**Background**

Hotels want meals, towels and small goods taken to guest rooms at night and at busy hours without sending staff. We are a specialist maker of service robots and sell through dealers, who install the robots and repair them on site. We need a self-driving delivery robot with two separately closed compartments, so that one trip serves two rooms.

**Goals**

- Each compartment carries 10 kg and takes a box of 280 x 210 x 200 mm. Its floor is at least 280 mm above the ground.
- A spilt litre stays in its compartment.
- Top speed is 1.2 m/s, and fully loaded it climbs ramps of 1:12.
- It stops within 0.7 m, on ramps too, without tipping, however it is loaded. It must not drive down a stair.
- It starts over a 10 mm step, as at a badly levelled lift.
- It runs for 8 hours at an average of 60 W.
- Unpowered, it holds on a 1:12 ramp, yet staff can release it and push it aside.
- A closing door presses a hand with at most 50 N and then backs off.

**Constraints**

- Volume: 3,000 a year.
- Size: at most 550 mm long, 480 mm wide and 1,100 mm high. It turns on the spot within a 700 mm circle.
- Mass: 50 kg empty.
- Loads: 200 N from a hand leaning on top, 100 N pushing the middle of a cabinet side, and a 200 N blow on the emergency stop button.
- Dock: our existing dock gives 29.4 V through two concentric contacts centred 165 mm above the floor. The ring is 48 mm outside and 29 mm inside, and the centre contact is 22 mm across.
- Fire: a battery fault must not spread fire to the goods or the carpet.
- Service: a dealer's technician changes the battery and the fuses with hand tools, without touching the doors.
- Cost: EUR 2,800 to make, including bought units.

**Design reasoning**

The load cases come first. I expect the robot to weigh more than the 50 kg asked, so I size the drive for 57 kg empty and 77 kg with both compartments full. A 1:12 ramp then pulls with 77 x 9.81 x 0.083 = 63 N. To stop within 0.7 m from 1.2 m/s I take 1.5 m/s²: 0.48 m of braking plus 0.12 m for a delay of 0.1 s. Down the ramp that is 77 x 2.31 = 178 N at the tyres. These forces are small. Tipping and grip will be harder, because the body is tall, narrow and full of other people's goods.

**Wheels that keep their grip**

Two driven wheels that turn against each other steer the robot without a steering gear. With their axle near one end, 165 mm from the middle, the far corner would swing through a circle of about 870 mm. With the axle near the middle the circle is about 600 mm, so the driven wheels go there, with a castor near each corner.

Six wheels on a rigid frame do not work. When the front castors mount a 10 mm step, the frame lifts by about 6 mm at the driven wheels and they hang in the air. Each driven wheel therefore sits on a carrier that slides on two 12 mm rods, with 12 mm of travel each way. Four springs of 75 N, plus about 70 N of unsprung weight, press the wheels down with 370 N. That leaves 190 N on the castors of the empty robot. More preload would give more grip but would take the weight that keeps the castors down in a stop. I also set the axle 14 mm ahead of the middle, which leaves more weight on the rear castors.

I choose 140 mm hub motors with 5 N m rated and 9 N m peak torque. A geared motor beside each wheel would compete with the battery for the room between the carriers. The ramp needs 63 x 0.07 / 2 = 2.2 N m a wheel, and the hardest stop needs 6.2. Each hub has a spring-applied brake of 3 N m. Together they hold 6 / 0.07 = 86 N against the ramp's 63 N. A release button feeds the brakes from the pack through its own fuse, so a robot that is switched off can be pushed.

**Two doors in one height**

A hinged door as wide as the cabinet would sweep about 400 mm into the space where the guest stands. If both doors slid up, the upper one would reach 1,200 mm. So the doors pass each other. The upper door slides down outside the lower one, and the lower slides up behind the upper, 14 mm further in. Each travels 270 mm. Open, the upper door's edge is below its bay's floor at 670 mm, and the lower door's edge at 583 mm clears its bay's roof at 573 mm.

Each door is screwed to a bent aluminium yoke whose arms reach forward beside the bay to ball bushes on 8 mm rods. The upper door's rods are 356 mm apart, while the bushes on each rod are only 60 mm apart. Lifted at one side, the door would show any play at the driven bushes about six times over at its far edge. The upper door therefore hangs on two belts, kept in step by a cross shaft above the top plate. The lower door is lighter and has shorter arms. It makes do with one belt, and when shut it rests on a collar at each side.

A worm gear motor drives each door. The worm holds the door in any position, which saves a brake and a latch. The motor could pull 0.65 N m / 9.55 mm = 68 N, so its current is limited to give 32 to 41 N at the belt against the upper door's 14 N of weight. That door closes upward with what is left, 18 to 27 N. A sensor in each bay's roof and a soft edge where each door shuts send it back.

**Heavy below, light above**

The structure is a stack of plates. The bottom plate is 10 mm steel, the cover plate over the running gear 4 mm steel, and the cabinet floor 3 mm steel. Four 20 mm aluminium profiles carry a 3 mm aluminium top plate. A die-cast aluminium chassis would be lighter, but it would raise the centre of mass and need a large tool for 3,000 a year. Laser-cut and bent sheet needs no press tools. It asks for bend reliefs, and for holes kept clear of the bends or drilled after them.

The battery holds 25.2 V x 20 Ah = 504 Wh. It sits low between the wheels in a steel box on its own tray. The base shells, lidar deck and corner lenses around it are flame-retardant plastic.

The skins are moulded, mostly with 3 mm walls. The two base shells meet at the middle and draw apart lengthwise. I shift the centre of each side's bow 18 mm past the middle, so the sides still lean 0.6° at the seam. Cost decides how many tools there are: one liner serves both bays, one bumper half and one pair of lenses serve both ends, and one drilled upright serves all four corners.

Each bay has a loose polypropylene tray and a 48 mm lip across its mouth. The tray holds about 1.4 litres, and the liner behind the lip catches what runs over.

**Seeing the floor ahead**

A bought lidar looks through a slot between base and cabinet. Two drop sensors in the slot's ceiling see the floor about 0.9 m ahead of the front castors, more than the 0.6 m needed to stop. Two more look behind the rear castors for slow backing. The computer, cameras, touch panel and ultrasonic sensors are bought too.

**Cables, assembly and service**

The trunk and the data cables rise through two bushed holes in the cabinet floor, neither of them over a board. The motor leads hang in loops, so the carriers can move. The battery's lead is long enough for its plug to come out below with the pack.

Assembly runs upward: running gear on the bottom plate, cover plate drawn down on the springs, electronics, cabinet frame, each bay and then its door, top plate and belts. The skins follow, and the battery goes in last from below. For service the pack comes down on its tray after four M5 screws. Four screws free the rear base shell, and the fuses stand right behind it.

**Check against the brief**

- Size: met, 500 x 426 x about 1,000 mm of the 550 x 480 x 1,100 allowed. Turning circle: met, about 600 mm of 700. The wider stance below makes the robot 476 mm wide and the circle at most 600 + 50 = 650 mm.
- Mass: missed. I estimate 57 kg against 50. The thick bottom plate, the steel cover plate and the battery's box are the cause, and the low steel is also what resists tipping. Can the buyer accept about 60 kg, with the wider stance below? Full, it would then pull with 80 x 9.81 x 0.083 = 65 N on the ramp, still within what motors and brakes hold.
- Box size: met. The tray's flat floor is 309 x 239 mm, with 205 mm of height over the lip under the falling roof, so the 200 mm box goes in level with 5 mm to spare. Floor height: met, 312 mm against at least 280.
- 10 kg a bay: each bay rests on its own shelf; to be tested.
- Spilt litre: met by calculation, on a ramp too; slopping as the robot sets off up a ramp is to be tested. On a ramp a 20 mm lip would hold back at most 20 x 240 / 2 x 287 mm = 0.69 litres. Behind the 48 mm lip the liquid can stand 33.5 mm deep on average: 33.5 x 349 x 282 mm = 3.3 litres. The tray and the rounded corners take 0.3 of that, and the brief's box, if watertight, 32 x 280 x 210 mm = 1.9, which leaves 1.1 litres.
- Speed and ramp: met by calculation. The hubs' 150 W at 5 N m give 30 rad/s x 0.07 m = 2.1 m/s against 1.2, and the ramp needs 2.2 N m of 5 rated.
- Stopping distance: 0.6 m by calculation; to be tested. At 1.5 m/s² the loaded stop down a ramp needs friction of 178 / 370 = 0.48; at the 0.8 m/s² set below, with the wider stance, 80 x 1.61 / 370 = 0.35. The preload is fixed, so grip does not grow with the load.
- Tipping in that stop: to be tested. At 1.5 m/s² there is next to no margin: with 10 kg in the upper bay only, it would ask 67 x 2.31 x 0.35 = 54 N m, about what lifts the rear castors. So before each ramp down the computer slows the robot to 0.8 m/s and sets the wheel driver to make every stop there, the stop button's and the drop sensors' too, at 0.8 m/s²: 67 x 1.61 x 0.35 = 38 N m, within 0.40 + 0.08 = 0.48 m. On the level the driver goes back to 1.5 m/s², since the gentler stop from full speed takes 0.90 + 0.12 = 1.02 m, more than the drop sensors see.
- Stairs: the sensors look far enough ahead; to be tested on dark and glossy floors.
- 10 mm step: to be tested. From rest the driven wheels need friction of about 0.6 at the edge. A rolling start is easier.
- 8 hours: not shown. 504 / 60 = 8.4 h has only 5% to spare, while shutting down at 21 V leaves some charge unused and ageing takes more. A larger pack has to be worked out, and its running time tested.
- Holding on the ramp: met, 86 N against 63. Release works from the pack or from 24 V on the charging contacts; there is no mechanical release. With a dead pack staff can't free the robot unaided, so this stays open: the brakes need a hand release, or the hotel a portable 24 V supply.
- Door force: under 30 N by calculation; to be tested. The doors have no hand release, so a dead robot keeps its goods, and a hand caught just as the power fails. One must be added to each door drive.
- 100 N on the side: missed. It asks 61 N m against an estimated 63 to 71, by how the castors stand. With so thin a margin the robot could fall on a guest, so wheels and castors must stand 25 mm further out on each side. The outline, plates, shells and cable runs have to be worked out anew for that, and the result tested. That adds 57 x 9.81 x 0.025 = 14 N m and about 3 kg, at a width of 476 mm. The panel itself backs onto five pads.
- 200 N on top: three props carry it to the top plate; to be tested. 200 N on the stop button: its bracket bears on an upright; to be tested. Tipping is open: a held push would ask 200 x 0.88 = 176 N m, against 77 to 85 with the wider stance. How long a blow the robot withstands must be calculated before release.
- Dock: met, with contacts of the given sizes at 165 mm.
- Fire: steel box and flame-retardant shells; to be tested.
- Service: met for the fuses, not yet for the battery. Neither job touches a door, but to change the battery the robot must be raised by more than 100 mm or laid on its side. It could fall on the technician, so each dealer needs a hand-cranked stand, not designed yet, that lifts the bottom plate between the castors at both ends, clear of the hatch and the drop sensors, and steadies the cabinet's sides.
- Cost: not costed; the parts list must be priced against the EUR 2,800 before release. Sheet metal without press tools, shared moulds and bought drives serve it.

The model that follows doesn't have the wider stance, the larger pack or the hand releases yet, and its release waits for them.

design.py (build123d, millimetres) builds the pieces and their assembly, and ends with product, the parts list, where each made piece names the folder of its shop programs. Its other words: bodies: what moves as one, the first standing still; joins: how the copies of a body hold; joints: a tree, each at 0 in the pose drawn; stops: copies that meet at the end of a range; couples: gears, screws, belts and cables; rolls: how it runs on the floor; springs: their two ends; order: each copy with the way it comes from, and how far; show: about six seconds of the product at work; along: threaded on before the wire is fixed; carries: the load of its use; yearly: how many are made in a year; spec: the ratings, loads, sizes and flows of such a product; drives: what moves each axis; tools: tool points with their payload; harnesses: wires and cables with their ends, holds and runs, cut to length. Part 1 of 5:

FILE: design.py
"""Hotel delivery robot with two bays and two sliding doors. +x is the way it drives, the doors face -x."""
import functools
import math

from build123d import *


# ---- Outline. Shells are drawn in the robot's own frame; an inset is measured inward from the cabinet's outline.
LENGTH, WIDTH = 490, 416
BOW, CORNER = 1750, 75  # radii of the four sides and the four corners
BOW_SHIFT = 18  # each half of a side has its centre this far past the middle, for draft
WALL, SEAM = 3, 1
ROOT_R, SMALL_ROOT_R = WALL / 2, 1  # inside corners of the mouldings; the smaller at thin walls and close by another piece
SHUT_OFF = 5  # draft where a mould's halves shut on each other
SWELL = 2  # the base stands this far outside the cabinet
BUMPER_Z, BASE_Z, SKIRT_Z, WAIST_Z, CAP_Z = 27, 45, 58, 290, 937
BUMPER_OUT, BUMPER_NOSE = 5, 35  # the bumper's nose meets a wall 2 before the skirt does; the nose's upper edge
STRIP_T, STRIP_H, STRIP_GAP, STRIP_X = 2, 6, 1, 36  # the strip switch's thickness and height, the air before it, and its ends
BUMPER_PEGS, PEG_D, PEG_L = [(x, s * y) for x, y in ((229, 42), (114, 190)) for s in (1, -1)], 6.4, 4
FAR = 300  # clear of the outline, for cutters

# ---- Base shells and deck
SLOT_X, LIP_Z, DECK_Z, SLOT_TOP = 32, 214, 222, 250  # lidar slot: its end, lower lip, floor and ceiling
NECK = [(SLOT_X - 2, 212), (55, 185), (125, 50)]  # the slot's back wall, left half
DECK_HALF = 205.6
NECK_SCREW_X, NECK_SCREW_Z, NECK_TAB_W = 44, 238, 12  # a screw at each end of the slot
NOTCH_Z, NOTCH_HALF, NOTCH_SLOPE = 192, 42, 0.8  # trough before the lidar
SLOT_BEVEL = (10, 2)  # at each end of the slot: long and deep
GROOVE_X, GROOVE_Z, GROOVE_TOP, GROOVE_IN = -125, 244, 267, 14  # groove round the rear
LENS_X, LENS_Y, LENS_Z, LENS_H, LENS_T, LENS_RAKE = 176, 86, 189, 22, 2, 0.4
LENS_GAP = 0.6  # round a lens in its seat; it clears the gate's vestige on the lower edge
SONAR_Z, SONAR_PITCH, SONAR_D, SONAR_SPLAY, REAR_SONAR_Z = 270, 28, 13, 18, 215
EYE_Z, EYE_PITCH, EYE_D = 140, 28, 21  # the floor camera's two windows
SHIELD, SHIELD_DEEP = [(28, 108), (88, 216)], 0.6  # the sunk shield round them, left half
DOCK_Z, DOCK_PITCH, DOCK_EYE = 258.5, 24, 7  # the dock sensor's two eyes, in the groove
CONTACT_Z, CONTACT_D = 165, 48
EAR_X, PIN_X, SHELL_SCREW_Z = -5, -24, (82, 226)  # screws of the front and of the rear shell
SHELL_TAB_W = 34
DIMPLE_W, DIMPLE_Z, DIMPLE_DEEP, DIMPLE_X, DIMPLE_Y = 18, (54, 68), 1.6, 139, (55, 180)
GRILLE_X, GRILLE_Z, GRILLE_PITCH, GRILLE_RINGS, GRILLE_HOLE = -150, 140, 6, 4, 1.6
BUTTON_X, BUTTON_Z = (-113, -139), 215  # power and brake release, on the left side
DECK_CUPS = [(x, s * y) for x, y in ((170, 92), (110, 135)) for s in (1, -1)]

# ---- Cabinet shells
PANEL_REAR, PANEL_FRONT = -168, 152
PANEL_H = CAP_Z - WAIST_Z - 2 * SEAM
PANEL_Z = (CAP_Z + WAIST_Z) / 2
RECESS_HALF, RECESS_X, RECESS_FOOT_X, BROW_Z = 122, 216, 243, 956
CAMERA_PITCH, CAMERA_EYE = 29, 9
LUG_W, LUG_L, LUG_SCREW_Z = 24, 24, 276  # lugs that reach behind the base shells and the cap
SIDE_LUG_X, SIDE_LUG_Y = (-85, 85), 193
LUG_PLAY, REST_Z, REST_GAP = 0.8, 225, 0.5  # a pushed panel rests on an upright and a track, over and under the yokes' travel
STOP_X, STOP_Z, STOP_SUNK, STOP_WELL = 88, 880, 19.3, 81  # the stop button's head stands out of a dish in the left panel by more than its stroke
FOOT_LUG_X, FOOT_LUG_Y, HEAD_LUG_X, HEAD_LUG_Y, HEAD_LUG_L = 228, 75, 217, 143, 10
SILL_TOP, SILL_IN, SILL_LUG_X, SILL_LUG_Y = 307, 31, -218, 70
SEAL_IN, SEAL_T, SEAL_SQUEEZE, SEAL_DAM = 26, 5, 1, (6, 12)  # the sill's seal; its end dams, thick and inset
ARCH, ARCH_R = [(-260, 967), (70, 1004), (260, 979)], 600  # the top, seen from the side
EAVE_Y, EAVE_Z, EAVE_RISE, EAVE_SLOPE, EAVE_R = 205, 975, 2, 5, 3  # its two shoulders, and the blend round its rim
CROWN_Y, CROWN_SLOPE, CROWN_COVE = 162, 38, 30  # the crown's flanks sweep up from the shoulders
GLASS_X, GLASS_L, GLASS_W, GLASS_T = -104, 190, 260, 2
DISPLAY_L, DISPLAY_W, DISPLAY_T = 166, 236, 20

# ---- Doors
DOOR_TRAVEL, DOOR_STEP = 270, 14
UPPER, LOWER = "upper", "lower"
DOOR_IN = {UPPER: 0, LOWER: DOOR_STEP}
DOOR_Z = {UPPER: 755, LOWER: 464}
DOOR_RANGE = {UPPER: [-DOOR_TRAVEL, 0], LOWER: [0, DOOR_TRAVEL]}
DOOR_H = {UPPER: 353, LOWER: 302}
DOOR_EDGE = {UPPER: PANEL_REAR - 1.5, LOWER: PANEL_REAR + 6}
DOOR_LIP, DOOR_DRAFT = 10, 0.6
WIPER_T, WIPER_GAP = 1.5, 2
EDGE_W, EDGE_H, EDGE_X, EDGE_TAIL = 10, 5, -182, (6.5, 8, 10)  # the safety edge that a door closes toward: its section, its ends, its socket
EDGE_IN = {UPPER: 5, LOWER: DOOR_STEP}
DOOR_BOSSES = [(y, z) for y in (-75, 75) for z in (-35, 35)]
YOKE_X, YOKE_Y, YOKE_R, YOKE_H = -233, 189, 66, 90  # inner faces of the upper yoke
YOKE_T = {UPPER: 3, LOWER: 2}
DOOR_TRACK_X, DOOR_TRACK_T = DOOR_EDGE[LOWER] + 2, 4  # the dark track beside the lower door
SPACER_Z, SPACER_L = (300, 405, 856, 920), 11  # it stands off an upright, and the lower yoke runs behind it
GLIDE_X, GLIDE_D, GLIDE_H = -145, 12, 3.5  # the upper yoke's glides run 0.5 off the tracks

# ---- Bays
BAY_W, BAY_H, BAY_BACK, BAY_R, BAY_DRAFT = 287, 261, 152, 18, 0.75
BAY_Z = (312, 670)  # the open upper door stays below its bay's floor, and the lower liner slides out under its open door
FASCIA_IN, FASCIA_RIM, FASCIA_SKIRT, FASCIA_EDGE, FASCIA_HALF = 32, 4.5, 21, -165, 171.5
BAY_PIN_D, BAY_PIN_Z = 5.5, -15  # pins behind the skirt hold the liner's mouth down on its shelf
BAY_BOSS_L, BAY_BOSS_Y, BAY_BOSS_Z, BAY_LAMP_Z = 9, 90, 14, 230
ROOF_X = -204  # a liner's roof ends inside the skirt of the one above, so drips fall past it onto the sill
BAY_EYE_X, BAY_EYE, BAY_SENSOR = -194, 8, (12, 34, 7)  # the hand sensor looks down the mouth, ahead of the goods
BAY_LIP_X, BAY_LIP_H, BAY_LIP_T = -203, 48, 6  # bonded across the mouth, it makes the liner a tub that keeps a litre on a ramp, beside a box of 280 x 210
TRAY_X, TRAY_L, TRAY_W, TRAY_H, TRAY_T, TRAY_R = -23, 342, 272, 19, 2.5, 16
SPRUE_D, SPRUE_L = 5, 11

# ---- Chassis
BOTTOM_T, STEEL_T, COVER_T, TOP_T, SHEET_T = 10, 3, 4, 3, 2  # steel below and aluminium above keep the centre of mass low
BOTTOM_Z, BRIDGE_Z, COVER_Z, FLOOR_Z, TOP_Z = 30, 103, 179, SLOT_TOP, 939  # undersides of the five plates
BOTTOM_TOP, BRIDGE_TOP, COVER_TOP = BOTTOM_Z + BOTTOM_T, BRIDGE_Z + STEEL_T, COVER_Z + COVER_T
FLOOR_TOP, TOP_TOP = FLOOR_Z + STEEL_T, TOP_Z + TOP_T
PLATE_IN = 3
CAP_BOSSES = [(x, s * y) for x, y in ((-122, 189.5), (128, 182)) for s in (-1, 1)]
CAP_BOSS_D, INSERT_HOLE, INSERT_L = 11, 5.6, 8  # for M4 heat-set inserts
CAP_SLOT = (6.5, 4.8)  # long and wide; all four point at the middle, so the cap stays centred however it shrinks
CAP_PROPS = [(15, -108), (15, 108), (113, 0)]  # they stand on the top plate, under a leaning hand
LIDAR_X, LIDAR_D = 188, 70
BRIDGE_POSTS = [(x, s * y) for x, y in ((95, 182), (224, 82)) for s in (1, -1)]
POSTS = BRIDGE_POSTS + [(-x, -y) for x, y in BRIDGE_POSTS]
SLOT_POSTS = [(x, s * y) for x, y in ((95, 60), (15, 178), (-190, 85)) for s in (1, -1)]
POST_AF, POST_L, STUD_POST_L, STUD_L, TAP_DEPTH = 13, BRIDGE_Z - BOTTOM_TOP, COVER_Z - BRIDGE_TOP, 14, 16
SLOT_POST_L = FLOOR_Z - COVER_TOP
BEND_R = {2: 2, 3: 3, 4: 5}  # inner bend radius by thickness
EDGE_BREAK = 0.3  # chamfer on the cut edges that a hand reaches: under the robot, and in the lidar's slot
NOSE_X, TAIL_X, PRONG_Y, PRONG_W = 228, 234, 35, 22  # prongs for the floor camera and the charging contacts
FRONT_NOTCH, REAR_NOTCH = (240, 200, 10), (216, 150, 10)  # in the bridges, about the pack: length, width, corner; the front one clears its lead too
SPEAKER_Y, SPEAKER_PITCH, SPEAKER_CUT = 193, 33, 37
BUTTON_Y, BUTTON_HOLE = 198, 16.2
CONTACT_T, RING_BORE, RING_HOLE_R, RING_TAP, PIP_D, PIP_STUD, CONTACT_EDGE = 10.5, 29, 19, 7, 22, 14, 0.5
GROMMET_D, KEY_HOLE = 30, 8
SHELF_WINDOW, SHELF_WINDOW_AT = (194, 110, 12), (-15, 10)  # over the door board: length, width, corner
COVER_WAYS = {"battery": (5, 78), "rear": (-125, -21), "front": (98, 0)}
FLOOR_WAYS = {"data": (50, -82), "trunk": (-180, 112)}  # neither lies over a board
TOP_WAYS = [(165, 75), (165, -75)]
TIE_HOLE, TIE_PITCH = 4.5, 10
TIES = {  # a pair of holes for each cable tie: x, y and the cable's direction
    "Bottom plate": {"glow 1": (130, 0, 0), "glow 2": (-130, 0, 180), "drop foot": (-133, -24, 180)},
    "Rear bridge": {"motor 1": (-100, 95, 155), "motor 2": (-100, -95, 205), "speaker": (-108, -145, 250)},
    "Cover plate": {"front": (58, 90, 0), "front way": (75, 30, 270), "rear": (-188, 62, 180), "rear way": (-188, 8, 290), "charge": (-75, -12, 180), "lidar": (30, -15, 190), "battery": (44, 74, -40),
                    "drop": (-172, 30, 270), "brake 1": (-86, -1, 0), "brake 2": (-86, -26, 0),
                    "front cross": (77, -70, 285), "lamp 1": (160, 122, 25), "lamp 2": (160, -122, -25), "lamp 3": (-180, -116, 260), "lamp 4": (-186, 115, 60)},
    "Cabinet floor": {"door motor 2": (6, -72, 290), "cabinet": (122, 59, 8), "stop": (65, 105, 45),
                      "sonar 1": (135, 95, 40), "sonar 2": (140, 5, 0), "sonar 3": (135, -95, -40)},
    "Top plate": {"panel": (122, 44, 215), "data": (112, -34, 160), "edge 1": (70, 135, 180), "edge 2": (-20, 135, 180), "edge 3": (-110, 135, 180), "edge 4": (-212, 75, 260)},
}
TAPES = {"trunk": (-105, 66, 330), "door motor 1": (-67, 88, 90), "dock": (-125, -30, 180), "sill": (-115, 0, 180)}  # on the cabinet floor, which has no open hole over the base's electrics
PLATE_TOP = dict(zip(TIES, (BOTTOM_TOP, BRIDGE_TOP, COVER_TOP, FLOOR_TOP, TOP_TOP)))

# ---- Running gear
WHEEL_D, WHEEL_W, TRACK, AXLE_D, AXLE_FLAT = 140, 45, 330, 16, 7
WHEEL_X = 14  # ahead of the middle, it leaves the rear castors the weight that a stop takes off them
CASTOR_X, CASTOR_Y, CASTOR_D, CASTOR_W, TRAIL, CASTOR_HOLES = 165, 124, 75, 25, 22, (60, 54)
BUMP, SLIDE_X, SLIDE_Y, SLIDE_D, PLAY = 12, 40, 115, 12, 0.03
SLIDE_L, SLIDE_TAP, SPIGOT_D, SPIGOT_L = COVER_Z - BOTTOM_TOP, 18, 8, 3.5  # each end of a rod stands in a reamed hole, 8 H7
CARRIER_L, CARRIER_W, CARRIER_H, CARRIER_Z = 110, 35, 60, 56
AXLE_Z = WHEEL_D / 2 - CARRIER_Z  # in the carrier
AXLE_CLAMP, AXLE_CLAMP_HOLES, AXLE_TAP = (42, 30, 10), (28, 16), 12
CLAMP_ROOM = (AXLE_CLAMP[0] + 2, AXLE_Z - AXLE_FLAT + 0.5)  # wide and deep: the clamp bears on the axle's flat, not on the carrier
BUSH_D, BUSH_L, BUSH_SUNK = 19, 28, 1
BUFFER_T = 4
BUFFER = (23, SLIDE_D - 0.5, BUFFER_T)  # outside, bore, thickness
SEAT_Z = CARRIER_Z + CARRIER_H
SEAT_RIM, SEAT_L = 3, COVER_Z - BUFFER_T - BUMP - SEAT_Z
# The wheels press with 370 N, enough to start loaded against an edge of 15. The empty robot keeps 190 N on its castors: they hold 38 N m forward,
# rising to 49, against 37 N m in a stop at 1.5 m/s2 down a ramp of 1:12. Sideways it bears 63 to 71 N m.
SPRING_D, SPRING_WIRE, SPRING_COILS, SPRING_FREE = 30, 2.8, 7.5, 78  # 4.15 N/mm, 75 N as fitted
SPRING_L = COVER_Z - SEAT_Z - SEAT_RIM

# ---- Cabinet frame and door drives
UPRIGHT_X, UPRIGHT_Y, PROFILE, PROFILE_LIP, PROFILE_CORE = (-108, 125), 160, 20, 1.8, 4.2
FRAME_H = TOP_Z - FLOOR_TOP
SHELF_REAR, SHELF_FRONT, SHELF_SCREW_Z = -204, BAY_BACK + WALL + BAY_BOSS_L + SHEET_T, 14
RISER_Y, SHELF_TIE_Z = (-60, 60), 20  # where the data and the power cables climb the cabinet
ROD_D, ROD_TAP, ROD_X = 8, 12, {UPPER: -30, LOWER: -140}
BLOCK_L, BLOCK_AXIS, BLOCK_HOLES, BLOCK_PITCH = 30, 11, (24, 18), 60  # housed linear ball bush 8, two on each rod
COLLAR_T, DOOR_BUFFER = 8, (16, ROD_D - 0.5, 3)  # the buffer: outside, bore, thickness
DRIVE_SIDE = {UPPER: 1, LOWER: -1}  # where each door's motor stands
BELTS = [*DRIVE_SIDE.items(), (UPPER, -DRIVE_SIDE[UPPER])]  # door and side: the upper door hangs on two, which a cross shaft keeps in step
TAB_AHEAD, TAB_L, BELT_IN = 52, 19, 13.5  # the yoke's tab: ahead of the rod, its length, and the belt's place on it
PULLEY_TEETH, PULLEY_D, BELT_PITCH, BELT_W, BELT_T = 30, 18.6, 2, 6, 1  # GT2
MOTOR_Z, IDLER_Z, BELT_OFF = 280, 914, 15.5  # BELT_OFF: the belt's middle from the gearbox's face
PULLEY_ENDS = (-11.5, 4.5)  # its hub's end and its outer flange, from the belt's middle
SHAFT_D, SHAFT_FLAT, SHAFT_Z = 8, 3, 960  # the cross shaft over the top plate; its ends are like a motor's shaft
BEARING_L, BEARING_W, BEARING_H, BEARING_T, BEARING_PITCH = 48, 27, 8.5, 4, 36.5  # flange bearing KFL08
BEARING_RING, BEARING_SET_Z = (12, 13), 11  # its inner ring, across and high, and that ring's set screws
BEARING_Y, BEARING_WINDOW, TAKE_UP = 150, 38, 4  # the top plate's tabs and the windows that they leave for the belts; their slots tighten the motor's belt and level the door
FORK_TAB_W, FLAG_AHEAD = 36, {UPPER: 40, LOWER: 0}  # the upper yoke's tab for its second belt; the end switches' flags stand ahead of that belt
IDLER_BRACKET, IDLER_SLOT = (34, 23), 7  # wide, and its foot's length; the slot of an idler's stud
GEARBOX_HOLES, GEARBOX_TAP = [(x, y) for x in (-35, 13) for y in (-15, 15)], 6
RAIL_W, RAIL_AHEAD, RAIL_FOOT, RAIL_RIB, TONGUE_W, TONGUE_PLAY = 20, 12, 20, 14, 10, 0.4
STOP_BACK, STOP_FRONT, STOP_BELOW, STOP_FOOT, STOP_LIP = 30, 32.5, 30, (48, 28), (60, 13.3)  # the stop bracket's edges from the button; its flanges, wide and high

# ---- Electrics
BATTERY, PAD_T = (160, 100, 128), 2
STRAP_W, PACK_SIDE_Y, PACK_FOOT, PACK_WINDOW = 101, 50.8, 22, (22, 14, 2)  # tray, strap and two sides box the pack in steel; the window for its plug
PAD = (BATTERY[0] - 20, 56, PAD_T + 1, 4)  # length, width, thickness, corner: the strap squeezes it by a third
HATCH, HATCH_LID, HATCH_HOLES = (212, 172, 40), (248, 188, 60), (230, 64)  # the pack drops out of the bottom plate on its tray; length, width, corner
BOX_L, BOX_W, DRIVER_HOLES, COMPUTER_HOLES = 150, 97, (142, 84), (142, 40, (0, 20))  # the wheel driver's and the computer's cases
DRIVER_AT, COMPUTER_AT = (-157, 0), (-95, -95)
VOLTS, FULL_VOLTS, RAIL_VOLTS = 25.2, 29.4, 24  # the pack as rated and as charged; the regulated rail
BOARD_T, BOARD_R, STANDOFF_L = 1.6, 2, 8
POWER_BOARD, POWER_BOARD_AT = (148, 154), (-86, 83)  # its fuses stand along its outer edge, right behind the rear base shell
DOOR_BOARD, DOOR_BOARD_AT = (130, 90), (10, 10)
LAMP_L, LAMP_W, LAMP_HOLES = 72, 20, 48
LEDS = [(x, -6) for x in range(-30, 31, 12)]
LAMP_TURN, LAMP_REACH, GLOW_X = 32, 46, 164
GLOW_SLOT, GLOW_SLOT_X = (12, 70, 3), GLOW_X + 10  # in the bottom plate: length, width, corner
GLOW_WINDOW, GLOW_WINDOW_OFF = (26, 76, 3), 7  # the pane over it, and its middle from the lamp's screws

UP = (Align.CENTER, Align.CENTER, Align.MIN)
DOWN = (Align.CENTER, Align.CENTER, Align.MAX)
X, Y, Z = Vector(1, 0, 0), Vector(0, 1, 0), Vector(0, 0, 1)
SIDES = (1, -1)
CLEAR = {3: 3.4, 4: 4.5, 5: 5.5, 6: 6.6}  # clearance holes


def tan(degrees):
    return math.tan(math.radians(degrees))


def side_y(x, inset=0):
    """Half width of the outline at x."""
    return WIDTH / 2 - BOW + math.sqrt((BOW - inset) ** 2 - (abs(x) + BOW_SHIFT) ** 2)


def end_x(y, inset=0):
    """Half length of the outline at y."""
    return LENGTH / 2 - BOW + math.sqrt((BOW - inset) ** 2 - y * y)


def corner_centre():
    x = y = 0
    for _ in range(10):
        x, y = end_x(y, CORNER), side_y(x, CORNER)
    return Vector(x, y)


def facing(at, normal, x_dir=None):
    """A place whose z axis is normal."""
    return Plane(origin=at, x_dir=x_dir, z_dir=normal).location


def around(places):
    """The places, and the same turned to the robot's other end or side."""
    return [Rot(0, 0, turn) * place for turn in (0, 180) for place in places]


def spots(places):
    return [(place.position.X, place.position.Y) for place in places]


@functools.cache
def plan(inset=0, z=0):
    """The outline: four bowed sides and four corner arcs."""
    centre, r = corner_centre(), CORNER - inset
    a = centre + (centre - Vector(LENGTH / 2 - BOW, 0)).normalized() * r
    b = centre + (centre - Vector(-BOW_SHIFT, WIDTH / 2 - BOW)).normalized() * r
    with BuildSketch() as outline:
        with BuildLine():
            RadiusArc(a, b, -r)
            RadiusArc(b, (0, side_y(0, inset)), inset - BOW)
            mirror(about=Plane.XZ)
            RadiusArc((a.X, -a.Y), a, inset - BOW)
            mirror(about=Plane.YZ)
        make_face()
    return Pos(0, 0, z) * outline.face()


@functools.cache
def hull(*rows):
    """A solid through the outline at rows of (z, inset)."""
    return Solid.make_loft([plan(inset, z).outer_wire() for z, inset in rows], ruled=True)


def column(inset, z0, z1):
    return Solid.extrude(plan(inset, z0), (0, 0, z1 - z0))


def ring(outer, inner, z0, z1):
    return column(outer, z0, z1) - column(inner, z0 - 1, z1 + 1)


def block(x0=-FAR, x1=FAR, y0=-FAR, y1=FAR, z0=-1100, z1=1100):
    (x0, x1), (y0, y1) = sorted((x0, x1)), sorted((y0, y1))
    return Solid.make_box(x1 - x0, y1 - y0, z1 - z0, Plane((x0, y0, z0)))


def prism(plane, points, start, end):
    """A polygon on plane, drawn out along its normal from start to end."""
    return Solid.extrude(plane.offset(start) * Face(Wire.make_polygon(points)), plane.z_dir * (end - start))


def peg(at, way, d, length, draft=0):
    """A round pin from at along way; with draft it widens as it goes."""
    plane = Plane(at, z_dir=way)
    if draft:
        return Solid.make_cone(d / 2, d / 2 + length * tan(draft), length, plane)
    return Solid.make_cylinder(d / 2, length, plane)


def inside_corners(piece):
    """The edges at which two faces of the piece meet in a hollow of 20 degrees or more."""
    sides, corners = {}, ShapeList()
    for face in piece.faces():
        for rim in face.edges():
            sides.setdefault(rim, []).append(face.normal_at(rim @ 0.5))
    for rim, normals in sides.items():
        a, b = normals[0], normals[-1]
        if a.get_angle(b) > 20 and piece.is_inside(rim @ 0.5 + (a - b) / 20):
            corners.append(rim)
    return corners


# ================================================================ Base shells
def lens_zone(end, side, grow=0):
    """The room of one corner light, open toward the robot's end: round at its inner tip, raked on the side."""
    h = LENS_H / 2 + grow
    x = LENS_X - grow
    with BuildPart() as zone:
        with BuildSketch(Plane.YZ):
            with Locations((side * (LENS_Y - grow + FAR / 2), LENS_Z)):
                RectangleRounded(FAR, 2 * h, h - 2)
        extrude(amount=end * FAR)
        rake = [(x - 20 * LENS_RAKE, LENS_Z + 20), (x + 20 * LENS_RAKE, LENS_Z - 20), (FAR, LENS_Z - 20), (FAR, LENS_Z + 20)]
        add(prism(Plane.XZ, [(end * u, z) for u, z in rake], -FAR, FAR), mode=Mode.INTERSECT)
    return zone.part


def shell_ears(grow=0):
    """The front shell's four screw ears, which reach back across the seam."""
    with BuildPart() as ears:
        with BuildSketch(Plane.XZ):
            with Locations(*[(EAR_X + 10, z) for z in SHELL_SCREW_Z]):
                SlotCenterToCenter(20, 13 + 2 * grow)
        extrude(amount=FAR, both=True)
    return ears.part


def end_windows(end):
    """The openings of a base shell that lie along x."""
    way = (end, 0, 0)
    windows = [lens_zone(end, side, -4) for side in SIDES]
    if end < 0:
        windows += [peg((-200, side * SONAR_PITCH / 2, REAR_SONAR_Z), way, SONAR_D + 1, 100) for side in SIDES]
        windows += [peg((-200, side * DOCK_PITCH / 2, DOCK_Z), way, DOCK_EYE + 1, 100) for side in SIDES]
        return windows + [peg((-200, 0, CONTACT_Z), way, CONTACT_D + 2, 100)]
    lip = NOTCH_HALF + (LIP_Z - NOTCH_Z) * NOTCH_SLOPE
    half = [(NOTCH_HALF, NOTCH_Z), (lip, LIP_Z), (FAR, LIP_Z), (FAR, SLOT_TOP)]
    rake = [(SLOT_X + (SLOT_TOP - z) * LENS_RAKE, z) for z in (COVER_Z, WAIST_Z)] + [(FAR, WAIST_Z), (FAR, COVER_Z)]
    windows.append(prism(Plane.YZ, half + [(-y, z) for y, z in half[::-1]], 0, FAR) & prism(Plane.XZ, rake, -FAR, FAR))
    windows += [peg((200, 0, EYE_Z + side * EYE_PITCH / 2), way, EYE_D + 1, 100) for side in SIDES]
    for place in front_sonars():
        for side in SIDES:
            eye = (place * Pos(-1, side * SONAR_PITCH / 2, 0)).position
            windows.append(peg((200, eye.Y, SONAR_Z), way, SONAR_D + 1.5, 100))
    return windows


def front_sonars():
    """Middle of each ultrasonic pair's face, looking along its x."""
    corner = corner_centre()
    splayed = [Pos(corner.X, side * corner.Y, SONAR_Z) * Rot(0, 0, side * SONAR_SPLAY) * Pos(CORNER - 1.5, 0, 0) for side in SIDES]
    return [splayed[0], Pos(LENGTH / 2 + 0.5, 0, SONAR_Z), splayed[1]]


def side_holes(end, side):
    """The openings of a base shell that lie across it."""
    if end > 0:
        holes = [(EAR_X, z, CLEAR[5]) for z in SHELL_SCREW_Z]
    else:
        holes = [(PIN_X, z, CLEAR[4]) for z in SHELL_SCREW_Z]
        if side > 0:
            holes += [(x, BUTTON_Z, 20) for x in BUTTON_X]
        else:
            rose = [Vector(k * GRILLE_PITCH, 0).rotate(Axis.Z, 60 * n / k) for k in range(1, GRILLE_RINGS + 1) for n in range(6 * k)]
            holes += [(GRILLE_X + v.X, GRILLE_Z + v.Y, GRILLE_HOLE) for v in [Vector(), *rose]]
    return [peg((x, side * (side_y(x) - 4), z), (0, side, 0), d, 26) for x, z, d in holes]


def dimple(zone):
    """A shallow pocket in the skirt, within zone."""
    return zone - column(DIMPLE_DEEP - SWELL, BUMPER_Z, WAIST_Z)


def side_dimple(side):
    return dimple(block(DIMPLE_X - DIMPLE_W / 2, DIMPLE_X + DIMPLE_W / 2, side * 190, side * 225, *DIMPLE_Z))


def end_dimple(end, y, width):
    return dimple(block(end * 180, end * FAR, y - width / 2, y + width / 2, *DIMPLE_Z))


def base_room():
    return hull((BASE_Z - 1, WALL - SWELL), (SLOT_TOP + 2, WALL - SWELL), (WAIST_Z + 1, WALL))


def lens_pad(end, side):
    """Thickens the wall behind a lens's seat."""
    return ring(0.5, WALL - SWELL + 1, LENS_Z - 20, LENS_Z + 20) & lens_zone(end, side, 2)


def base_wall(end):
    """The wall all round the base, with the seats of one end's lenses."""
    with BuildPart() as wall:
        add(hull((BASE_Z, -SWELL - 1), (SKIRT_Z - 2, -SWELL - 1), (SKIRT_Z + 2, -SWELL), (SLOT_TOP + 2, -SWELL), (WAIST_Z, 0)))
        add(base_room(), mode=Mode.SUBTRACT)
        for side in SIDES:
            add(lens_pad(end, side))
            add(lens_zone(end, side) - column(LENS_T - SWELL, BASE_Z, WAIST_Z), mode=Mode.SUBTRACT)
    return wall.part


def slot_bevel(side):
    """Flares the raked end of the lidar's slot."""
    (long, deep), skin, rise = SLOT_BEVEL, side_y(SLOT_X, -SWELL), SLOT_TOP - LIP_Z
    wedge = [(SLOT_X - 2 * long, skin + deep), (SLOT_X + 1, skin - deep), (SLOT_X + 1, skin + deep)]
    return Solid.extrude(Face(Wire.make_polygon([(x, side * y, SLOT_TOP) for x, y in wedge])), (rise * LENS_RAKE, 0, -rise))


def make_front_base_shell():
    with BuildPart() as shell:
        add(base_wall(1))
        add(block(x0=SEAM / 4) + shell_ears(), mode=Mode.INTERSECT)
        add(end_windows(1), mode=Mode.SUBTRACT)
        for side in SIDES:
            add([*side_holes(1, side), side_dimple(side), slot_bevel(side)], mode=Mode.SUBTRACT)
            for y, w in zip(DIMPLE_Y, (DIMPLE_W, 0.7 * DIMPLE_W)):
                add(end_dimple(1, side * y, w), mode=Mode.SUBTRACT)
        shield = prism(Plane.YZ, SHIELD + [(-y, z) for y, z in SHIELD[::-1]], 200, FAR)
        add(shield - column(SHIELD_DEEP - SWELL, BASE_Z, WAIST_Z), mode=Mode.SUBTRACT)
    return shell.part


def rear_groove(grow=0):
    """The groove round the rear, with a bevelled lower lip; grown, the wall behind it."""
    low, high = GROOVE_Z - grow, GROOVE_TOP + grow
    waist = hull((low - 3, -5 + grow / 2), (low + 5, 3 + grow / 2), (low + 6.5, GROOVE_IN + grow), (high - 2, GROOVE_IN + grow), (high + 0.5, -5))
    return (column(-3, low - 3, high + 0.5) - waist) & block(x1=GROOVE_X + grow)


def make_rear_base_shell():
    with BuildPart() as shell:
        add(base_wall(-1))
        add(rear_groove(WALL) & column(0, BASE_Z, WAIST_Z))
        add(rear_groove(), mode=Mode.SUBTRACT)
        add(block(x0=-SEAM / 4) + shell_ears(SEAM / 2), mode=Mode.SUBTRACT)
        fillet(inside_corners(shell.part).filter_by_position(Axis.Z, GROOVE_Z - WALL, WAIST_Z), ROOT_R)
        add(end_windows(-1) + side_holes(-1, 1) + side_holes(-1, -1), mode=Mode.SUBTRACT)
        add(end_dimple(-1, -DIMPLE_Y[1], 0.7 * DIMPLE_W), mode=Mode.SUBTRACT)
    return shell.part


def make_left_lens():
    with BuildPart() as lens:
        add(ring(-SWELL, LENS_T - SWELL, LENS_Z - 20, LENS_Z + 20))
        add(lens_zone(1, 1, -LENS_GAP), mode=Mode.INTERSECT)
    return lens.part


def make_right_lens():
    with BuildPart() as lens:
        add(make_left_lens())
        mirror(about=Plane.XZ, mode=Mode.REPLACE)
    return lens.part


def trough(grow=0):
    """The deck's trough round the lidar; grown, its underside."""
    rise = DECK_Z + 1 - NOTCH_Z
    back = LIDAR_X - LIDAR_D / 2 - 8 - grow
    with BuildPart() as room:
        for z, half, x in ((NOTCH_Z - grow, NOTCH_HALF + grow / 2, back), (DECK_Z + 1, NOTCH_HALF + rise * NOTCH_SLOPE + 1.3 * grow, back - 3)):
            with BuildSketch(Plane.XY.offset(z)):
                with Locations((x + 75, 0)):
                    RectangleRounded(150, 2 * half, 12 + grow)
        loft(ruled=True)
    return room.part


def behind_neck(foot, head):
    """All that lies behind the slot's back wall, shifted along x by foot at the deck and head at the ceiling."""
    half = [(0, NECK[0][1]), *NECK]
    line = half + [(x, -y) for x, y in half[::-1]]
    lean = (head - foot) / (SLOT_TOP - DECK_Z)
    wires = [Wire.make_polygon([(x + foot + lean * (z - DECK_Z), y, z) for x, y in line]) for z in (COVER_Z, SLOT_TOP + 30)]
    return Solid.make_loft(wires, ruled=True)


def neck_places(z):
    """On the face of the slot's back wall, near each end; x points out of it."""
    (x0, y0), (x1, y1) = NECK[:2]
    y, turn = y0 + (NECK_SCREW_X - x0) * (y1 - y0) / (x1 - x0), math.degrees(math.atan2(x1 - x0, y0 - y1))
    return [Pos(NECK_SCREW_X - 0.2, side * y, z) * Rot(0, 0, side * turn) for side in SIDES]


NECK_SCREWS = [place * facing((0, 0, 0), X) for place in neck_places(NECK_SCREW_Z)]
NECK_TABS = [place * Pos(-2.4, 0, 0) for place in neck_places(0)]  # of the cabinet floor


def make_deck(drilled=True):
    with BuildPart() as deck:
        add(hull((LIP_Z + 0.4, -SWELL), (LIP_Z + 1.6, -SWELL + 0.1), (DECK_Z, 6)))
        add(behind_neck(0, -0.5) & hull((DECK_Z - 6, 1.6), (SLOT_TOP - 0.5, 2.2)))
        add(hull((LIP_Z, 1.5), (DECK_Z - WALL, 7.5)), mode=Mode.SUBTRACT)
        add(behind_neck(-3.6, -3.1), mode=Mode.SUBTRACT)
        add(block(x1=SLOT_X + 0.5), mode=Mode.SUBTRACT)
        for side in SIDES:  # flats that let the base shell slide on
            split(bisect_by=Plane((0, side * DECK_HALF, LIP_Z), z_dir=(0, side, tan(0.6))), keep=Keep.BOTTOM)
        add(trough(WALL) & hull((COVER_TOP, 1.4), (LIP_Z + 2, 1.4), (DECK_Z - 1, 7)))
        add(trough(), mode=Mode.SUBTRACT)
        add(peg((LIDAR_X, 0, NOTCH_Z - 1), Z, LIDAR_D + 7, DECK_Z - NOTCH_Z, -1))  # a collar, out of which only the lidar's head shows
        add(peg((LIDAR_X, 0, COVER_TOP), Z, LIDAR_D + 0.8, DECK_Z - COVER_TOP, 0.6), mode=Mode.SUBTRACT)
        for x, y in DECK_CUPS:  # screw cups that stand on the cover plate
            add(peg((x, y, COVER_TOP), (0, 0, 1), 15, DECK_Z - COVER_TOP - 1, 1))
            add(peg((x, y, COVER_TOP + WALL), (0, 0, 1), 10.5, DECK_Z - COVER_TOP, 1), mode=Mode.SUBTRACT)
            add(peg((x, y, COVER_TOP), (0, 0, 1), CLEAR[4], WALL), mode=Mode.SUBTRACT)
        fillet(inside_corners(deck.part).filter_by_position(Axis.Z, NOTCH_Z - 1, DECK_Z + 1), ROOT_R)
        fillet(inside_corners(deck.part).group_by(Axis.Z)[0], SMALL_ROOT_R)  # round the screws' heads
        if drilled:
            with Locations(*NECK_SCREWS):
                Cylinder(CLEAR[3] / 2, 2 * WALL, mode=Mode.SUBTRACT)
    return deck.part


def make_bumper():
    """Its foot is pegged and bonded on the bottom plate; its apron hangs free before the strip switch, and presses it at a touch."""
    top, apron = BASE_Z - 0.5, PLATE_IN - STRIP_T - STRIP_GAP
    with BuildPart() as bumper:
        add(hull((BUMPER_Z, -SWELL), (BOTTOM_Z, -BUMPER_OUT), (BUMPER_NOSE, -BUMPER_OUT), (top, -SWELL - 1)))
        add(column(apron, BUMPER_Z - 1, BOTTOM_TOP), mode=Mode.SUBTRACT)
        add(ring(apron, PLATE_IN, BOTTOM_Z, top - WALL), mode=Mode.SUBTRACT)
        add(column(PLATE_IN + WALL, BOTTOM_TOP + WALL, BASE_Z), mode=Mode.SUBTRACT)
        add(column(PLATE_IN + 7, BOTTOM_Z, BASE_Z), mode=Mode.SUBTRACT)
        add(column(apron, BOTTOM_Z, BASE_Z) & block(x1=STRIP_X), mode=Mode.SUBTRACT)  # for the cover plate's legs
        add(block(x1=SEAM / 4), mode=Mode.SUBTRACT)
        with Locations(*[(x, y, BOTTOM_TOP) for x, y in BUMPER_PEGS]):
            Cylinder(8, WALL, align=UP)
            Cone(PEG_D / 2 - 0.3, PEG_D / 2, PEG_L, align=DOWN)
    return bumper.part


# ================================================================ Cabinet shells
def lug_lane(plane, across, face, edge_z, height):
    """The room between a lug's two flanks, which spread from face outward."""
    half = [(face, LUG_W / 2 - WALL * tan(SHUT_OFF)), (FAR, LUG_W / 2 + (FAR - face - WALL) * tan(SHUT_OFF))]
    corners = [(u, edge_z, across + w) for u, w in half] + [(u, edge_z, across - w) for u, w in half[::-1]]
    return Solid.extrude(plane * Face(Wire.make_polygon(corners)), Z * height)


def lug(plane, across, face, edge_z, way, length):
    """A lug that steps in from a shell's edge to face, then runs up (way 1) or down (-1) behind its neighbour."""
    section = [(FAR, 0), (face + WALL, 0), (face + WALL, length - 1.5), (face + WALL - 1, length), (face, length), (face, -WALL + 0.5), (FAR, -WALL - 3)]
    bar = prism(plane, [(u, edge_z + way * v) for u, v in section], across - LUG_W, across + LUG_W)
    return bar & lug_lane(plane, across, face, edge_z - 40, 80) & column(WALL - 0.4, edge_z - 40, edge_z + 40)


def make_side_panel():
    """Drawn on the left, and turned over for the right; its origin is at half its height."""
    h = PANEL_H / 2
    with BuildPart() as panel:
        add(ring(0, WALL, -h, h))
        add(block(PANEL_REAR, PANEL_FRONT - SEAM / 4, 0, FAR), mode=Mode.INTERSECT)
        for x in SIDE_LUG_X:
            for way in SIDES:
                add(lug(Plane.YZ, x, SIDE_LUG_Y, way * h, way, LUG_L))
                add(peg((x, SIDE_LUG_Y, way * (PANEL_Z - LUG_SCREW_Z)), (0, 1, 0), CLEAR[4], WALL), mode=Mode.SUBTRACT)
        for x in (-110, -60, 0, 60, 110, 145):  # stiffening ribs
            root = side_y(x, WALL) + 0.5
            add(prism(Plane.XY, [(x - 0.9, root), (x - 0.7, root - 6), (x + 0.7, root - 6), (x + 0.9, root)], 10 - h, h - 10))
        for x, z in [(x, way * REST_Z) for x in UPRIGHT_X for way in SIDES] + [(UPRIGHT_X[1], 0)]:
            tip = (x, UPRIGHT_Y + PROFILE / 2 + REST_GAP + (SPACER_L + DOOR_TRACK_T if x < 0 else 0), z)
            add(peg(tip, Y, 12, side_y(x, WALL / 2) - tip[1], 0.5))
            add(peg(tip, Y, 9.4, side_y(x, WALL) - tip[1], -0.5), mode=Mode.SUBTRACT)
    return panel.part


STOP_TURN = math.degrees(math.asin((STOP_X + BOW_SHIFT) / BOW))  # square to the panel
STOP_SKIN = Pos(STOP_X, side_y(STOP_X), STOP_Z) * Rot(0, 0, -STOP_TURN) * facing((0, 0, 0), Y, X)
STOP = STOP_SKIN * Pos(0, 0, -STOP_SUNK)  # on its bracket's face
DISH_SCREWS = [(0, side * 21) for side in SIDES]


def make_left_side_panel():
    with BuildPart() as panel:
        add(make_side_panel())
        add(peg((STOP_X, SIDE_LUG_Y - 5, STOP_Z - PANEL_Z), Y, STOP_WELL + 0.6, 20, -1), mode=Mode.SUBTRACT)
    return panel.part


def make_stop_dish():
    """Goes on over the button's head and leaves room for fingers to twist it; its lip covers the panel's hole."""
    r, lip = STOP_WELL / 2, STOP_SUNK + 0.1
    with BuildPart() as dish:
        with BuildSketch(Plane.XZ):
            Polygon((15.5, 0), (27.5, 0), (r - 1, lip), (r + 2.4, lip), (r + 2.5, lip + 0.7), (r + 2.4, lip + 1.3), (r + 2, lip + 1.5), (r - 2.4, lip + 1.5), (26.4, SHEET_T), (15.6, SHEET_T), align=None)
        revolve(axis=Axis.Z)
        fillet(inside_corners(dish.part), SMALL_ROOT_R)
        floor, *_, rim = dish.faces().filter_by(Plane.XY).sort_by(Axis.Z)
        fillet(floor.outer_wire().edges() + rim.inner_wires().edges(), SMALL_ROOT_R + SHEET_T)
        with Locations(*DISH_SCREWS):
            Cylinder(CLEAR[3] / 2, SHEET_T, align=UP, mode=Mode.SUBTRACT)
    return dish.part


BROW_SLOPE = math.degrees(math.atan2(BROW_Z - CAP_Z + 2, LENGTH / 2 - RECESS_X))
BROW = Pos(RECESS_X, 0, CAP_Z - 2) * Rot(0, -BROW_SLOPE, 0) * Pos(18, 0, 0)  # under the camera's middle eye; z points into the cap


def recess(grow=0):
    """The wedge sunk into the front, under a sloping brow; grown, the wall behind it."""
    with BuildPart() as room:
        for x in (RECESS_X - 5, LENGTH / 2 + 5):
            top = BROW_Z + (x - LENGTH / 2) * tan(BROW_SLOPE) + grow / math.cos(math.radians(BROW_SLOPE))
            flare = 0.45 * (x - LENGTH / 2) + 1.1 * grow
            with BuildSketch(Plane.YZ.offset(x)):
                with Locations((0, top - 400)):
                    RectangleRounded(2 * (RECESS_HALF + flare), 800, 26 + flare)
        loft(ruled=True)
        floor = Plane((RECESS_FOOT_X - grow, 0, WAIST_Z), z_dir=(CAP_Z + 24 - WAIST_Z, 0, RECESS_FOOT_X - RECESS_X + 1))
        split(bisect_by=floor)
        split(bisect_by=Plane.XY.offset(LIP_Z))
        fillet(room.faces().filter_by(floor)[0].edges().sort_by(Axis.Z)[1:], ROOT_R + grow)
    return room.part


def make_front_shell(drilled=True):
    foot, head = WAIST_Z + SEAM, CAP_Z - SEAM
    with BuildPart() as shell:
        add(ring(0, WALL, foot, head))
        add(block(x0=PANEL_FRONT + SEAM / 4), mode=Mode.INTERSECT)
        add(recess(WALL) & column(0, foot, BROW_Z + 10))
        fillet(inside_corners(shell.part).sort_by(SortBy.LENGTH)[-2:], ROOT_R)
        for side in SIDES:
            add(lug(Plane.XZ, -side * FOOT_LUG_Y, FOOT_LUG_X, foot, -1, LUG_L))
            add(peg((FOOT_LUG_X, side * FOOT_LUG_Y, LUG_SCREW_Z), (1, 0, 0), CLEAR[4], WALL), mode=Mode.SUBTRACT)
            add(lug(Plane.XZ, side * HEAD_LUG_Y, HEAD_LUG_X, head, 1, HEAD_LUG_L))
        add(recess(), mode=Mode.SUBTRACT)
        if drilled:
            with Locations(BROW):
                with GridLocations(0, CAMERA_PITCH, 1, 3):
                    Cylinder(CAMERA_EYE / 2, 4 * WALL, mode=Mode.SUBTRACT)
    return shell.part


def edge_middle(which):
    """Where a safety edge crosses the robot's middle plane."""
    return EDGE_IN[which] + EDGE_W / 2 - LENGTH / 2


def make_sill():
    foot = WAIST_Z + SEAM
    with BuildPart() as sill:
        add(hull((foot, 0), (SILL_TOP, 0.4)))
        fillet(sill.edges().group_by(Axis.Z)[-1], 10)
        with BuildPart(mode=Mode.SUBTRACT) as room:
            add(hull((foot - 1, WALL), (SILL_TOP - WALL, WALL + 0.4)))
            fillet(room.edges().group_by(Axis.Z)[-1], 10 - WALL)
        add(column(SILL_IN, foot, SILL_TOP + 1), mode=Mode.SUBTRACT)
        split(bisect_by=Plane((PANEL_REAR - SEAM / 2, 0, foot), z_dir=(1, 0, tan(1))), keep=Keep.BOTTOM)
        for side in SIDES:  # forked lugs
            with BuildSketch(Plane.XY.offset(LUG_SCREW_Z - 5)):
                with Locations((SILL_LUG_X - 1.27, side * SILL_LUG_Y)):
                    Rectangle(2.24, 18)
            extrude(amount=SILL_TOP - LUG_SCREW_Z + 4, taper=-0.6)
            with BuildSketch(Plane.YZ.offset(SILL_LUG_X)):
                with Locations((side * SILL_LUG_Y, LUG_SCREW_Z - 2)):
                    Trapezoid(5.4, 9, 86)
            extrude(amount=4, both=True, mode=Mode.SUBTRACT)
        with BuildSketch(Plane.XY.offset(SILL_TOP)):  # for the safety edge's socket
            with Locations((edge_middle(LOWER), 0)):
                Rectangle(EDGE_TAIL[0] + 0.6, EDGE_TAIL[1] + 0.6)
        extrude(amount=-2 * WALL, taper=-2, mode=Mode.SUBTRACT)
    return sill.part


def make_sill_seal():
    """Presses on the lower liner's skirt; its ends turn what is spilt outward over the sill."""
    end, (dam, dam_in) = PANEL_REAR - SEAM, SEAL_DAM
    with BuildPart() as seal:
        with BuildSketch():
            add(plan(dam_in))
            split(bisect_by=Plane.YZ.offset(end - dam))
            add(plan(SEAL_IN))
            add(plan(FASCIA_IN + SEAL_SQUEEZE), mode=Mode.SUBTRACT)
            split(bisect_by=Plane.YZ.offset(end), keep=Keep.BOTTOM)
        extrude(amount=SEAL_T)
    return seal.part


DISPLAY_TILT = math.degrees(math.atan2(ARCH[1][1] - ARCH[0][1], ARCH[1][0] - ARCH[0][0]))
GLASS = Pos(GLASS_X, 0, ARCH[0][1] + (GLASS_X - ARCH[0][0]) * tan(DISPLAY_TILT)) * Rot(0, -DISPLAY_TILT, 0)  # middle of the glass's face

@functools.cache
def cap_body(inset=0, foot=CAP_Z, rim_r=0, ridge_r=0):
    """The top: a drafted skirt under an arch, with a coved shoulder along each side."""
    with BuildPart() as body:
        add(hull((foot, inset + (foot - CAP_Z) * tan(1)), (CAP_Z + 70, inset + 70 * tan(1))))
        with BuildSketch(Plane.XZ):
            with BuildLine():
                arch = FilletPolyline(*[(x, z - inset) for x, z in ARCH], radius=ARCH_R)
                Polyline(arch @ 1, (FAR, 800), (-FAR, 800), arch @ 0)
            make_face()
        extrude(amount=FAR, both=True, mode=Mode.INTERSECT)
        knee = Vector(CROWN_Y, (EAVE_Y - CROWN_Y) * tan(EAVE_SLOPE)) - Vector(0.4, 1) * inset
        with BuildSketch(Plane(Pos(0, 0, EAVE_Z) * Rot(0, -EAVE_RISE, 0) * Plane.YZ.location)):
            with BuildLine():
                cove = FilletPolyline(knee + Vector(-1, tan(CROWN_SLOPE)) * 60, knee, knee + Vector(1, -tan(EAVE_SLOPE)) * 60, radius=CROWN_COVE + inset)
                Polyline(cove @ 1, (FAR, 80), cove @ 0)
            make_face()
            mirror(about=Plane.YZ)
        extrude(amount=FAR, both=True, mode=Mode.SUBTRACT)
        if ridge_r:
            top = [face for face in body.faces() if face.normal_at().Z > 0.9 and abs(face.center().Y) < 1]
            flanks = [face for face in body.faces() if face.normal_at().Z > 0.5 and face not in top]
            fillet(ShapeList(top).edges() & ShapeList(flanks).edges(), ridge_r)
        if rim_r:
            skirt = [face for face in body.faces() if abs(face.normal_at().Z) < 0.1]
            fillet([rim for face in skirt for rim in face.edges() if rim.bounding_box().min.Z > foot + 1], rim_r)
    return body.part


def brow_notch():
    return recess(WALL + SEAM / 2) & block(z0=CAP_Z - 20)


def make_cap():
    with BuildPart() as cap:
        add(cap_body(rim_r=EAVE_R))
        add(cap_body(WALL, CAP_Z - 1, ROOT_R, 2 * WALL), mode=Mode.SUBTRACT)
        add(brow_notch(), mode=Mode.SUBTRACT)
        with BuildSketch(Plane(GLASS).offset(-1)):  # ledge for the glass
            RectangleRounded(GLASS_L + 5, GLASS_W + 5, 14.5)
        extrude(amount=-GLASS_T - 1.3, taper=3)
        with BuildSketch(Plane(GLASS).offset(-GLASS_T)):
            RectangleRounded(GLASS_L + 0.6, GLASS_W + 0.6, 12.3)
        extrude(amount=2 * GLASS_T, taper=-8, mode=Mode.SUBTRACT)
        with BuildSketch(Plane(GLASS).offset(-6)):
            RectangleRounded(DISPLAY_L + 1, DISPLAY_W + 1, 6)
        extrude(amount=6, taper=-8, mode=Mode.SUBTRACT)
        for x, y in CAP_PROPS:
            add(peg((x, y, TOP_TOP), Z, 20, 70, 0.5) & cap_body(WALL / 2))
            add(peg((x, y, TOP_TOP), Z, 17.6, 70, -0.5) & cap_body(WALL + 0.2), mode=Mode.SUBTRACT)
        for x, y in CAP_BOSSES:
            add(peg((x, y, TOP_TOP), Z, CAP_BOSS_D, 70, 0.5) & cap_body(WALL / 2))
            add(peg((x, y, TOP_TOP), Z, INSERT_HOLE, INSERT_L + 1), mode=Mode.SUBTRACT)
            add(peg((x, y, TOP_TOP + INSERT_L + 1), Z, INSERT_HOLE, 60, -0.5) & cap_body(WALL + 0.2), mode=Mode.SUBTRACT)
        fillet([root for root in inside_corners(cap.part) if root.is_closed], SMALL_ROOT_R)
    return cap.part


def door(which):
    """A door wraps the rear, with a lip along its top and its bottom; its origin is at half its height."""
    inset, h = DOOR_IN[which], DOOR_H[which] / 2
    with BuildPart() as leaf:
        add(column(inset, -h - 5, h + 5))
        for way in SIDES:  # draft on the top and the bottom
            split(bisect_by=Plane((DOOR_EDGE[which], 0, way * h), z_dir=(-tan(DOOR_DRAFT), 0, way)), keep=Keep.BOTTOM)
        fillet(leaf.faces().filter_by(GeomType.PLANE).edges(), 1.5)
        lip = inset + DOOR_LIP
        add(hull((-h - 1, lip), (2.4 - h, lip), (4 - h, inset + WALL), (h - 4, inset + WALL), (h - 2.4, lip), (h + 1, lip)), mode=Mode.SUBTRACT)
        add(block(x0=DOOR_EDGE[which]), mode=Mode.SUBTRACT)
        seat = YOKE_X - YOKE_T[which] + inset
        for y, z in DOOR_BOSSES:  # for M3 heat-set inserts
            add(peg((seat, y, z), (-1, 0, 0), 8, 6.5, 1))
            add(peg((seat, y, z), (-1, 0, 0), 4, 8.3 - YOKE_T[which]), mode=Mode.SUBTRACT)
    return leaf.part


def make_upper_door():
    return door(UPPER)


def make_lower_door():
    return door(LOWER)


def make_door_wiper():
    """On top of the upper door, it shuts the gap to the bay; the controller opens one door at a time."""
    with BuildPart() as wiper:
        with BuildSketch():
            add(plan(WALL))
            add(plan(FASCIA_IN - WIPER_GAP), mode=Mode.SUBTRACT)
            split(bisect_by=Plane.YZ.offset(FASCIA_EDGE - WALL - WIPER_GAP), keep=Keep.BOTTOM)
        extrude(amount=WIPER_T)
    return wiper.part


def bay(grow=0):
    """The room of one bay, its floor level at z = 0; it narrows toward its back for the mould."""
    mouth = -LENGTH / 2
    with BuildPart() as room:
        for x in (mouth, BAY_BACK + grow):
            lean = (x - mouth - FASCIA_IN) * tan(BAY_DRAFT)
            with BuildSketch(Plane.YZ.offset(x)):
                with Locations((0, BAY_H / 2 - lean)):
                    RectangleRounded(BAY_W + 2 * (grow - lean), BAY_H + 2 * (grow - lean), BAY_R + grow)
        loft(ruled=True)
        fillet(room.faces().sort_by(Axis.X)[-1].edges(), 6 + grow)
    return room.part


ROOF_FALL = 2 * BAY_DRAFT
BAY_EYE_AT = Pos(BAY_EYE_X, 0, BAY_H + WALL - (BAY_EYE_X + LENGTH / 2 - FASCIA_IN) * tan(ROOF_FALL)) * Rot(0, ROOF_FALL, 0)  # on the liner's roof
BAY_EYE_SCREWS = [(0, side * 13) for side in SIDES]
ROOF_HOLES = [(BAY_EYE_AT, BAY_EYE + 0.5)] + [(BAY_EYE_AT * Pos(*screw), CLEAR[3]) for screw in BAY_EYE_SCREWS]


def make_liner(drilled=True):
    back = BAY_BACK + WALL
    with BuildPart() as liner:
        add(ring(FASCIA_IN, FASCIA_IN + WALL, -FASCIA_SKIRT, BAY_H + FASCIA_RIM))
        add(block(x0=FASCIA_EDGE), mode=Mode.SUBTRACT)
        returns = block(FASCIA_EDGE - WALL, FASCIA_EDGE, -FASCIA_HALF, FASCIA_HALF, -FASCIA_SKIRT, BAY_H + FASCIA_RIM)  # with the tracks, they keep fingers from the door drives
        add(returns - column(FASCIA_IN + 1, -30, BAY_H + 20))
        add(bay(WALL) & column(FASCIA_IN + 1, -20, BAY_H + 20))
        add(block(ROOF_X, ROOF_X + WALL) & column(FASCIA_IN + 1, BAY_H / 2, BAY_H + FASCIA_RIM))
        add([block(x1=ROOF_X, z0=BAY_H / 2), bay()], mode=Mode.SUBTRACT)
        fillet(inside_corners(liner.part), SMALL_ROOT_R)
        for place, d in ROOF_HOLES * drilled:
            with Locations(place):
                Cylinder(d / 2, 3 * WALL, mode=Mode.SUBTRACT)
        with BuildSketch(Plane.YZ.offset(back)):  # a window for each LED
            with Locations(*[(u, BAY_LAMP_Z + v) for u, v in LEDS]):
                Circle(3.5)
        extrude(amount=-2 * WALL, mode=Mode.SUBTRACT)
        add(peg((back + SPRUE_L, 0, BAY_H / 2), (-1, 0, 0), SPRUE_D, SPRUE_L + 1, 1))  # what stays of the sprue
        for side in SIDES:
            tip = SHELF_REAR + SHEET_T + 4
            add(peg((tip, side * BAY_BOSS_Y, BAY_PIN_Z), -X, BAY_PIN_D, tip + end_x(BAY_BOSS_Y, FASCIA_IN + WALL / 2), 2))
            for y, z, d, pilot in ((BAY_BOSS_Y, BAY_BOSS_Z, 8, 2.8), (LAMP_HOLES / 2, BAY_LAMP_Z, 6, 2.3)):
                add(peg((back + BAY_BOSS_L, side * y, z), (-1, 0, 0), d, BAY_BOSS_L + 1, 1))
                add(peg((back + BAY_BOSS_L, side * y, z), (-1, 0, 0), pilot, BAY_BOSS_L), mode=Mode.SUBTRACT)
    return liner.part


def make_bay_lip():
    """x runs across the bay and y up."""
    width = BAY_W - 2 * (BAY_LIP_X + BAY_LIP_T + LENGTH / 2 - FASCIA_IN) * tan(BAY_DRAFT) - 0.1
    with BuildPart() as lip:
        with BuildSketch():
            RectangleRounded(width, BAY_H, BAY_R, align=(Align.CENTER, Align.MIN))
            Rectangle(BAY_W, 2 * BAY_LIP_H, mode=Mode.INTERSECT)
        extrude(amount=BAY_LIP_T)
    return lip.part


def tray_body(inset):
    with BuildPart() as body:
        with BuildSketch(Plane.XY.offset(TRAY_H)):
            RectangleRounded(TRAY_L - 2 * inset, TRAY_W - 2 * inset, 20 - inset)
        extrude(amount=inset - TRAY_H, taper=2)
        fillet(body.edges().group_by(Axis.Z)[0], TRAY_R - inset)
    return body.part


def make_spill_tray():
    with BuildPart() as tray:
        add(tray_body(0))
        add(tray_body(TRAY_T), mode=Mode.SUBTRACT)
    return tray.part


def make_diffuser():
    with BuildPart() as diffuser:
        with BuildSketch():
            RectangleRounded(LAMP_L + 10, LAMP_W, 6)
        extrude(amount=2)
    return diffuser.part


def make_glow_window():
    """Shuts the bottom plate's slot under a floor lamp."""
    with BuildPart() as window:
        with BuildSketch():
            with Locations((GLOW_WINDOW_OFF, 0)):
                RectangleRounded(*GLOW_WINDOW)
            with GridLocations(0, LAMP_HOLES, 1, 2):
                Circle(CLEAR[3] / 2, mode=Mode.SUBTRACT)
        extrude(amount=SHEET_T)
    return window.part


# ================================================================ Where things sit
def level(points, z, way=1):
    """Places at height z that face up, or down."""
    return [Pos(x, y, z) * Rot(90 - 90 * way, 0, 0) for x, y in points]


def grid(x_pitch, y_pitch, at=(0, 0)):
    return [(at[0] + i * x_pitch / 2, at[1] + j * y_pitch / 2) for i in SIDES for j in SIDES]


def pair(x, y):
    return [(x, y), (x, -y)]


def both_ends(points):
    return points + [(-x, -y) for x, y in points]


def on(hosts, places):
    return [host * place for host in hosts for place in places]


def behind(screws, grip):
    """The places of the nuts that these screws reach through grip."""
    return on(screws, level([(0, 0)], -grip, -1))


def board_holes(size, at=(0, 0)):
    return grid(size[0] - 10, size[1] - 10, at)


def arm_y(which):
    """Inner face of a yoke's arm."""
    return YOKE_Y - DOOR_IN[which]


def tab_x(which):
    """Front face of a yoke's tab, on which the belt is clamped."""
    return ROD_X[which] + TAB_AHEAD


def flag_x(which):
    """Front face of the yoke's flag, which the end switches see."""
    return tab_x(which) + FLAG_AHEAD[which]


def belt_y(which):
    return arm_y(which) - BELT_IN


def drive_axis(which, z, outward=0, side=None):
    """A place on the axis of a door belt's pulley; z points out of the robot."""
    side = side or DRIVE_SIDE[which]
    return facing((tab_x(which) + BELT_T + PULLEY_D / 2, side * (belt_y(which) + outward), z), (0, side, 0), (side, 0, 0))


DOORS = (UPPER, LOWER)
SLIDES = [(WHEEL_X + x, side * SLIDE_Y) for side in SIDES for x in (SLIDE_X, -SLIDE_X)]
UPRIGHTS = [(x, side * UPRIGHT_Y) for x in UPRIGHT_X for side in SIDES]
RODS = [spot for which in DOORS for spot in pair(ROD_X[which], arm_y(which) - BLOCK_AXIS)]
STRAP_SCREWS = grid(BATTERY[0] + 32, STRAP_W - 37)
PACK_SIDE_SCREWS = [(side * 62, PACK_SIDE_Y + 12) for side in SIDES]
LAMP_SCREWS = [(side * LAMP_HOLES / 2, 0) for side in SIDES]
SONAR_SCREWS = pair(-28, 16)
DROP_BODY, DROP_EYE, DROP_HOLES = (20, 12, 34), 6, [(-7, 14), (-7, 24)]  # the origin of a drop sensor is its lens, which looks along x
DROP_AIMS = [(196, 46, 247, 9, 16),  # x, y, z, heading, dip: out of the lidar's slot, to the floor 900 ahead of the castors and 60 outside them
             (-203, 54, 34, 155, 18)]  # under the bumper, to the floor 110 behind the castors, for backing at 0.3 m/s
DROP_TAB, DROP_EAR, DROP_WINDOW = (28, 28), (20, 25), (50, 14, 2)  # wide and high: the floor's tab, the bracket's ear; in the bottom plate
DROP_BRACKET_SCREWS = pair(-206, 24)
DOCK_SCREWS = pair(-15, 25)
POWER_HOLES = [*board_holes(POWER_BOARD), (51, 13), (-26, 13)]
LIDAR_SCREWS, LIDAR_PLUG = grid(40, 40), (-18, 0)
CAMERA_SCREWS, CAMERA_DEEP = pair(0, 22.5), 15
BUTTON_SCREWS = [(x, BUTTON_Y - 28) for x in BUTTON_X]
RING_HOLES = [(v.X, v.Y) for v in (Vector(RING_HOLE_R, 0).rotate(Axis.Z, turn) for turn in (60, -60, 180))]  # two screws, and the post for its lead
MOTOR_FOOT_SCREWS = [(-31, -16), (9, -16)]
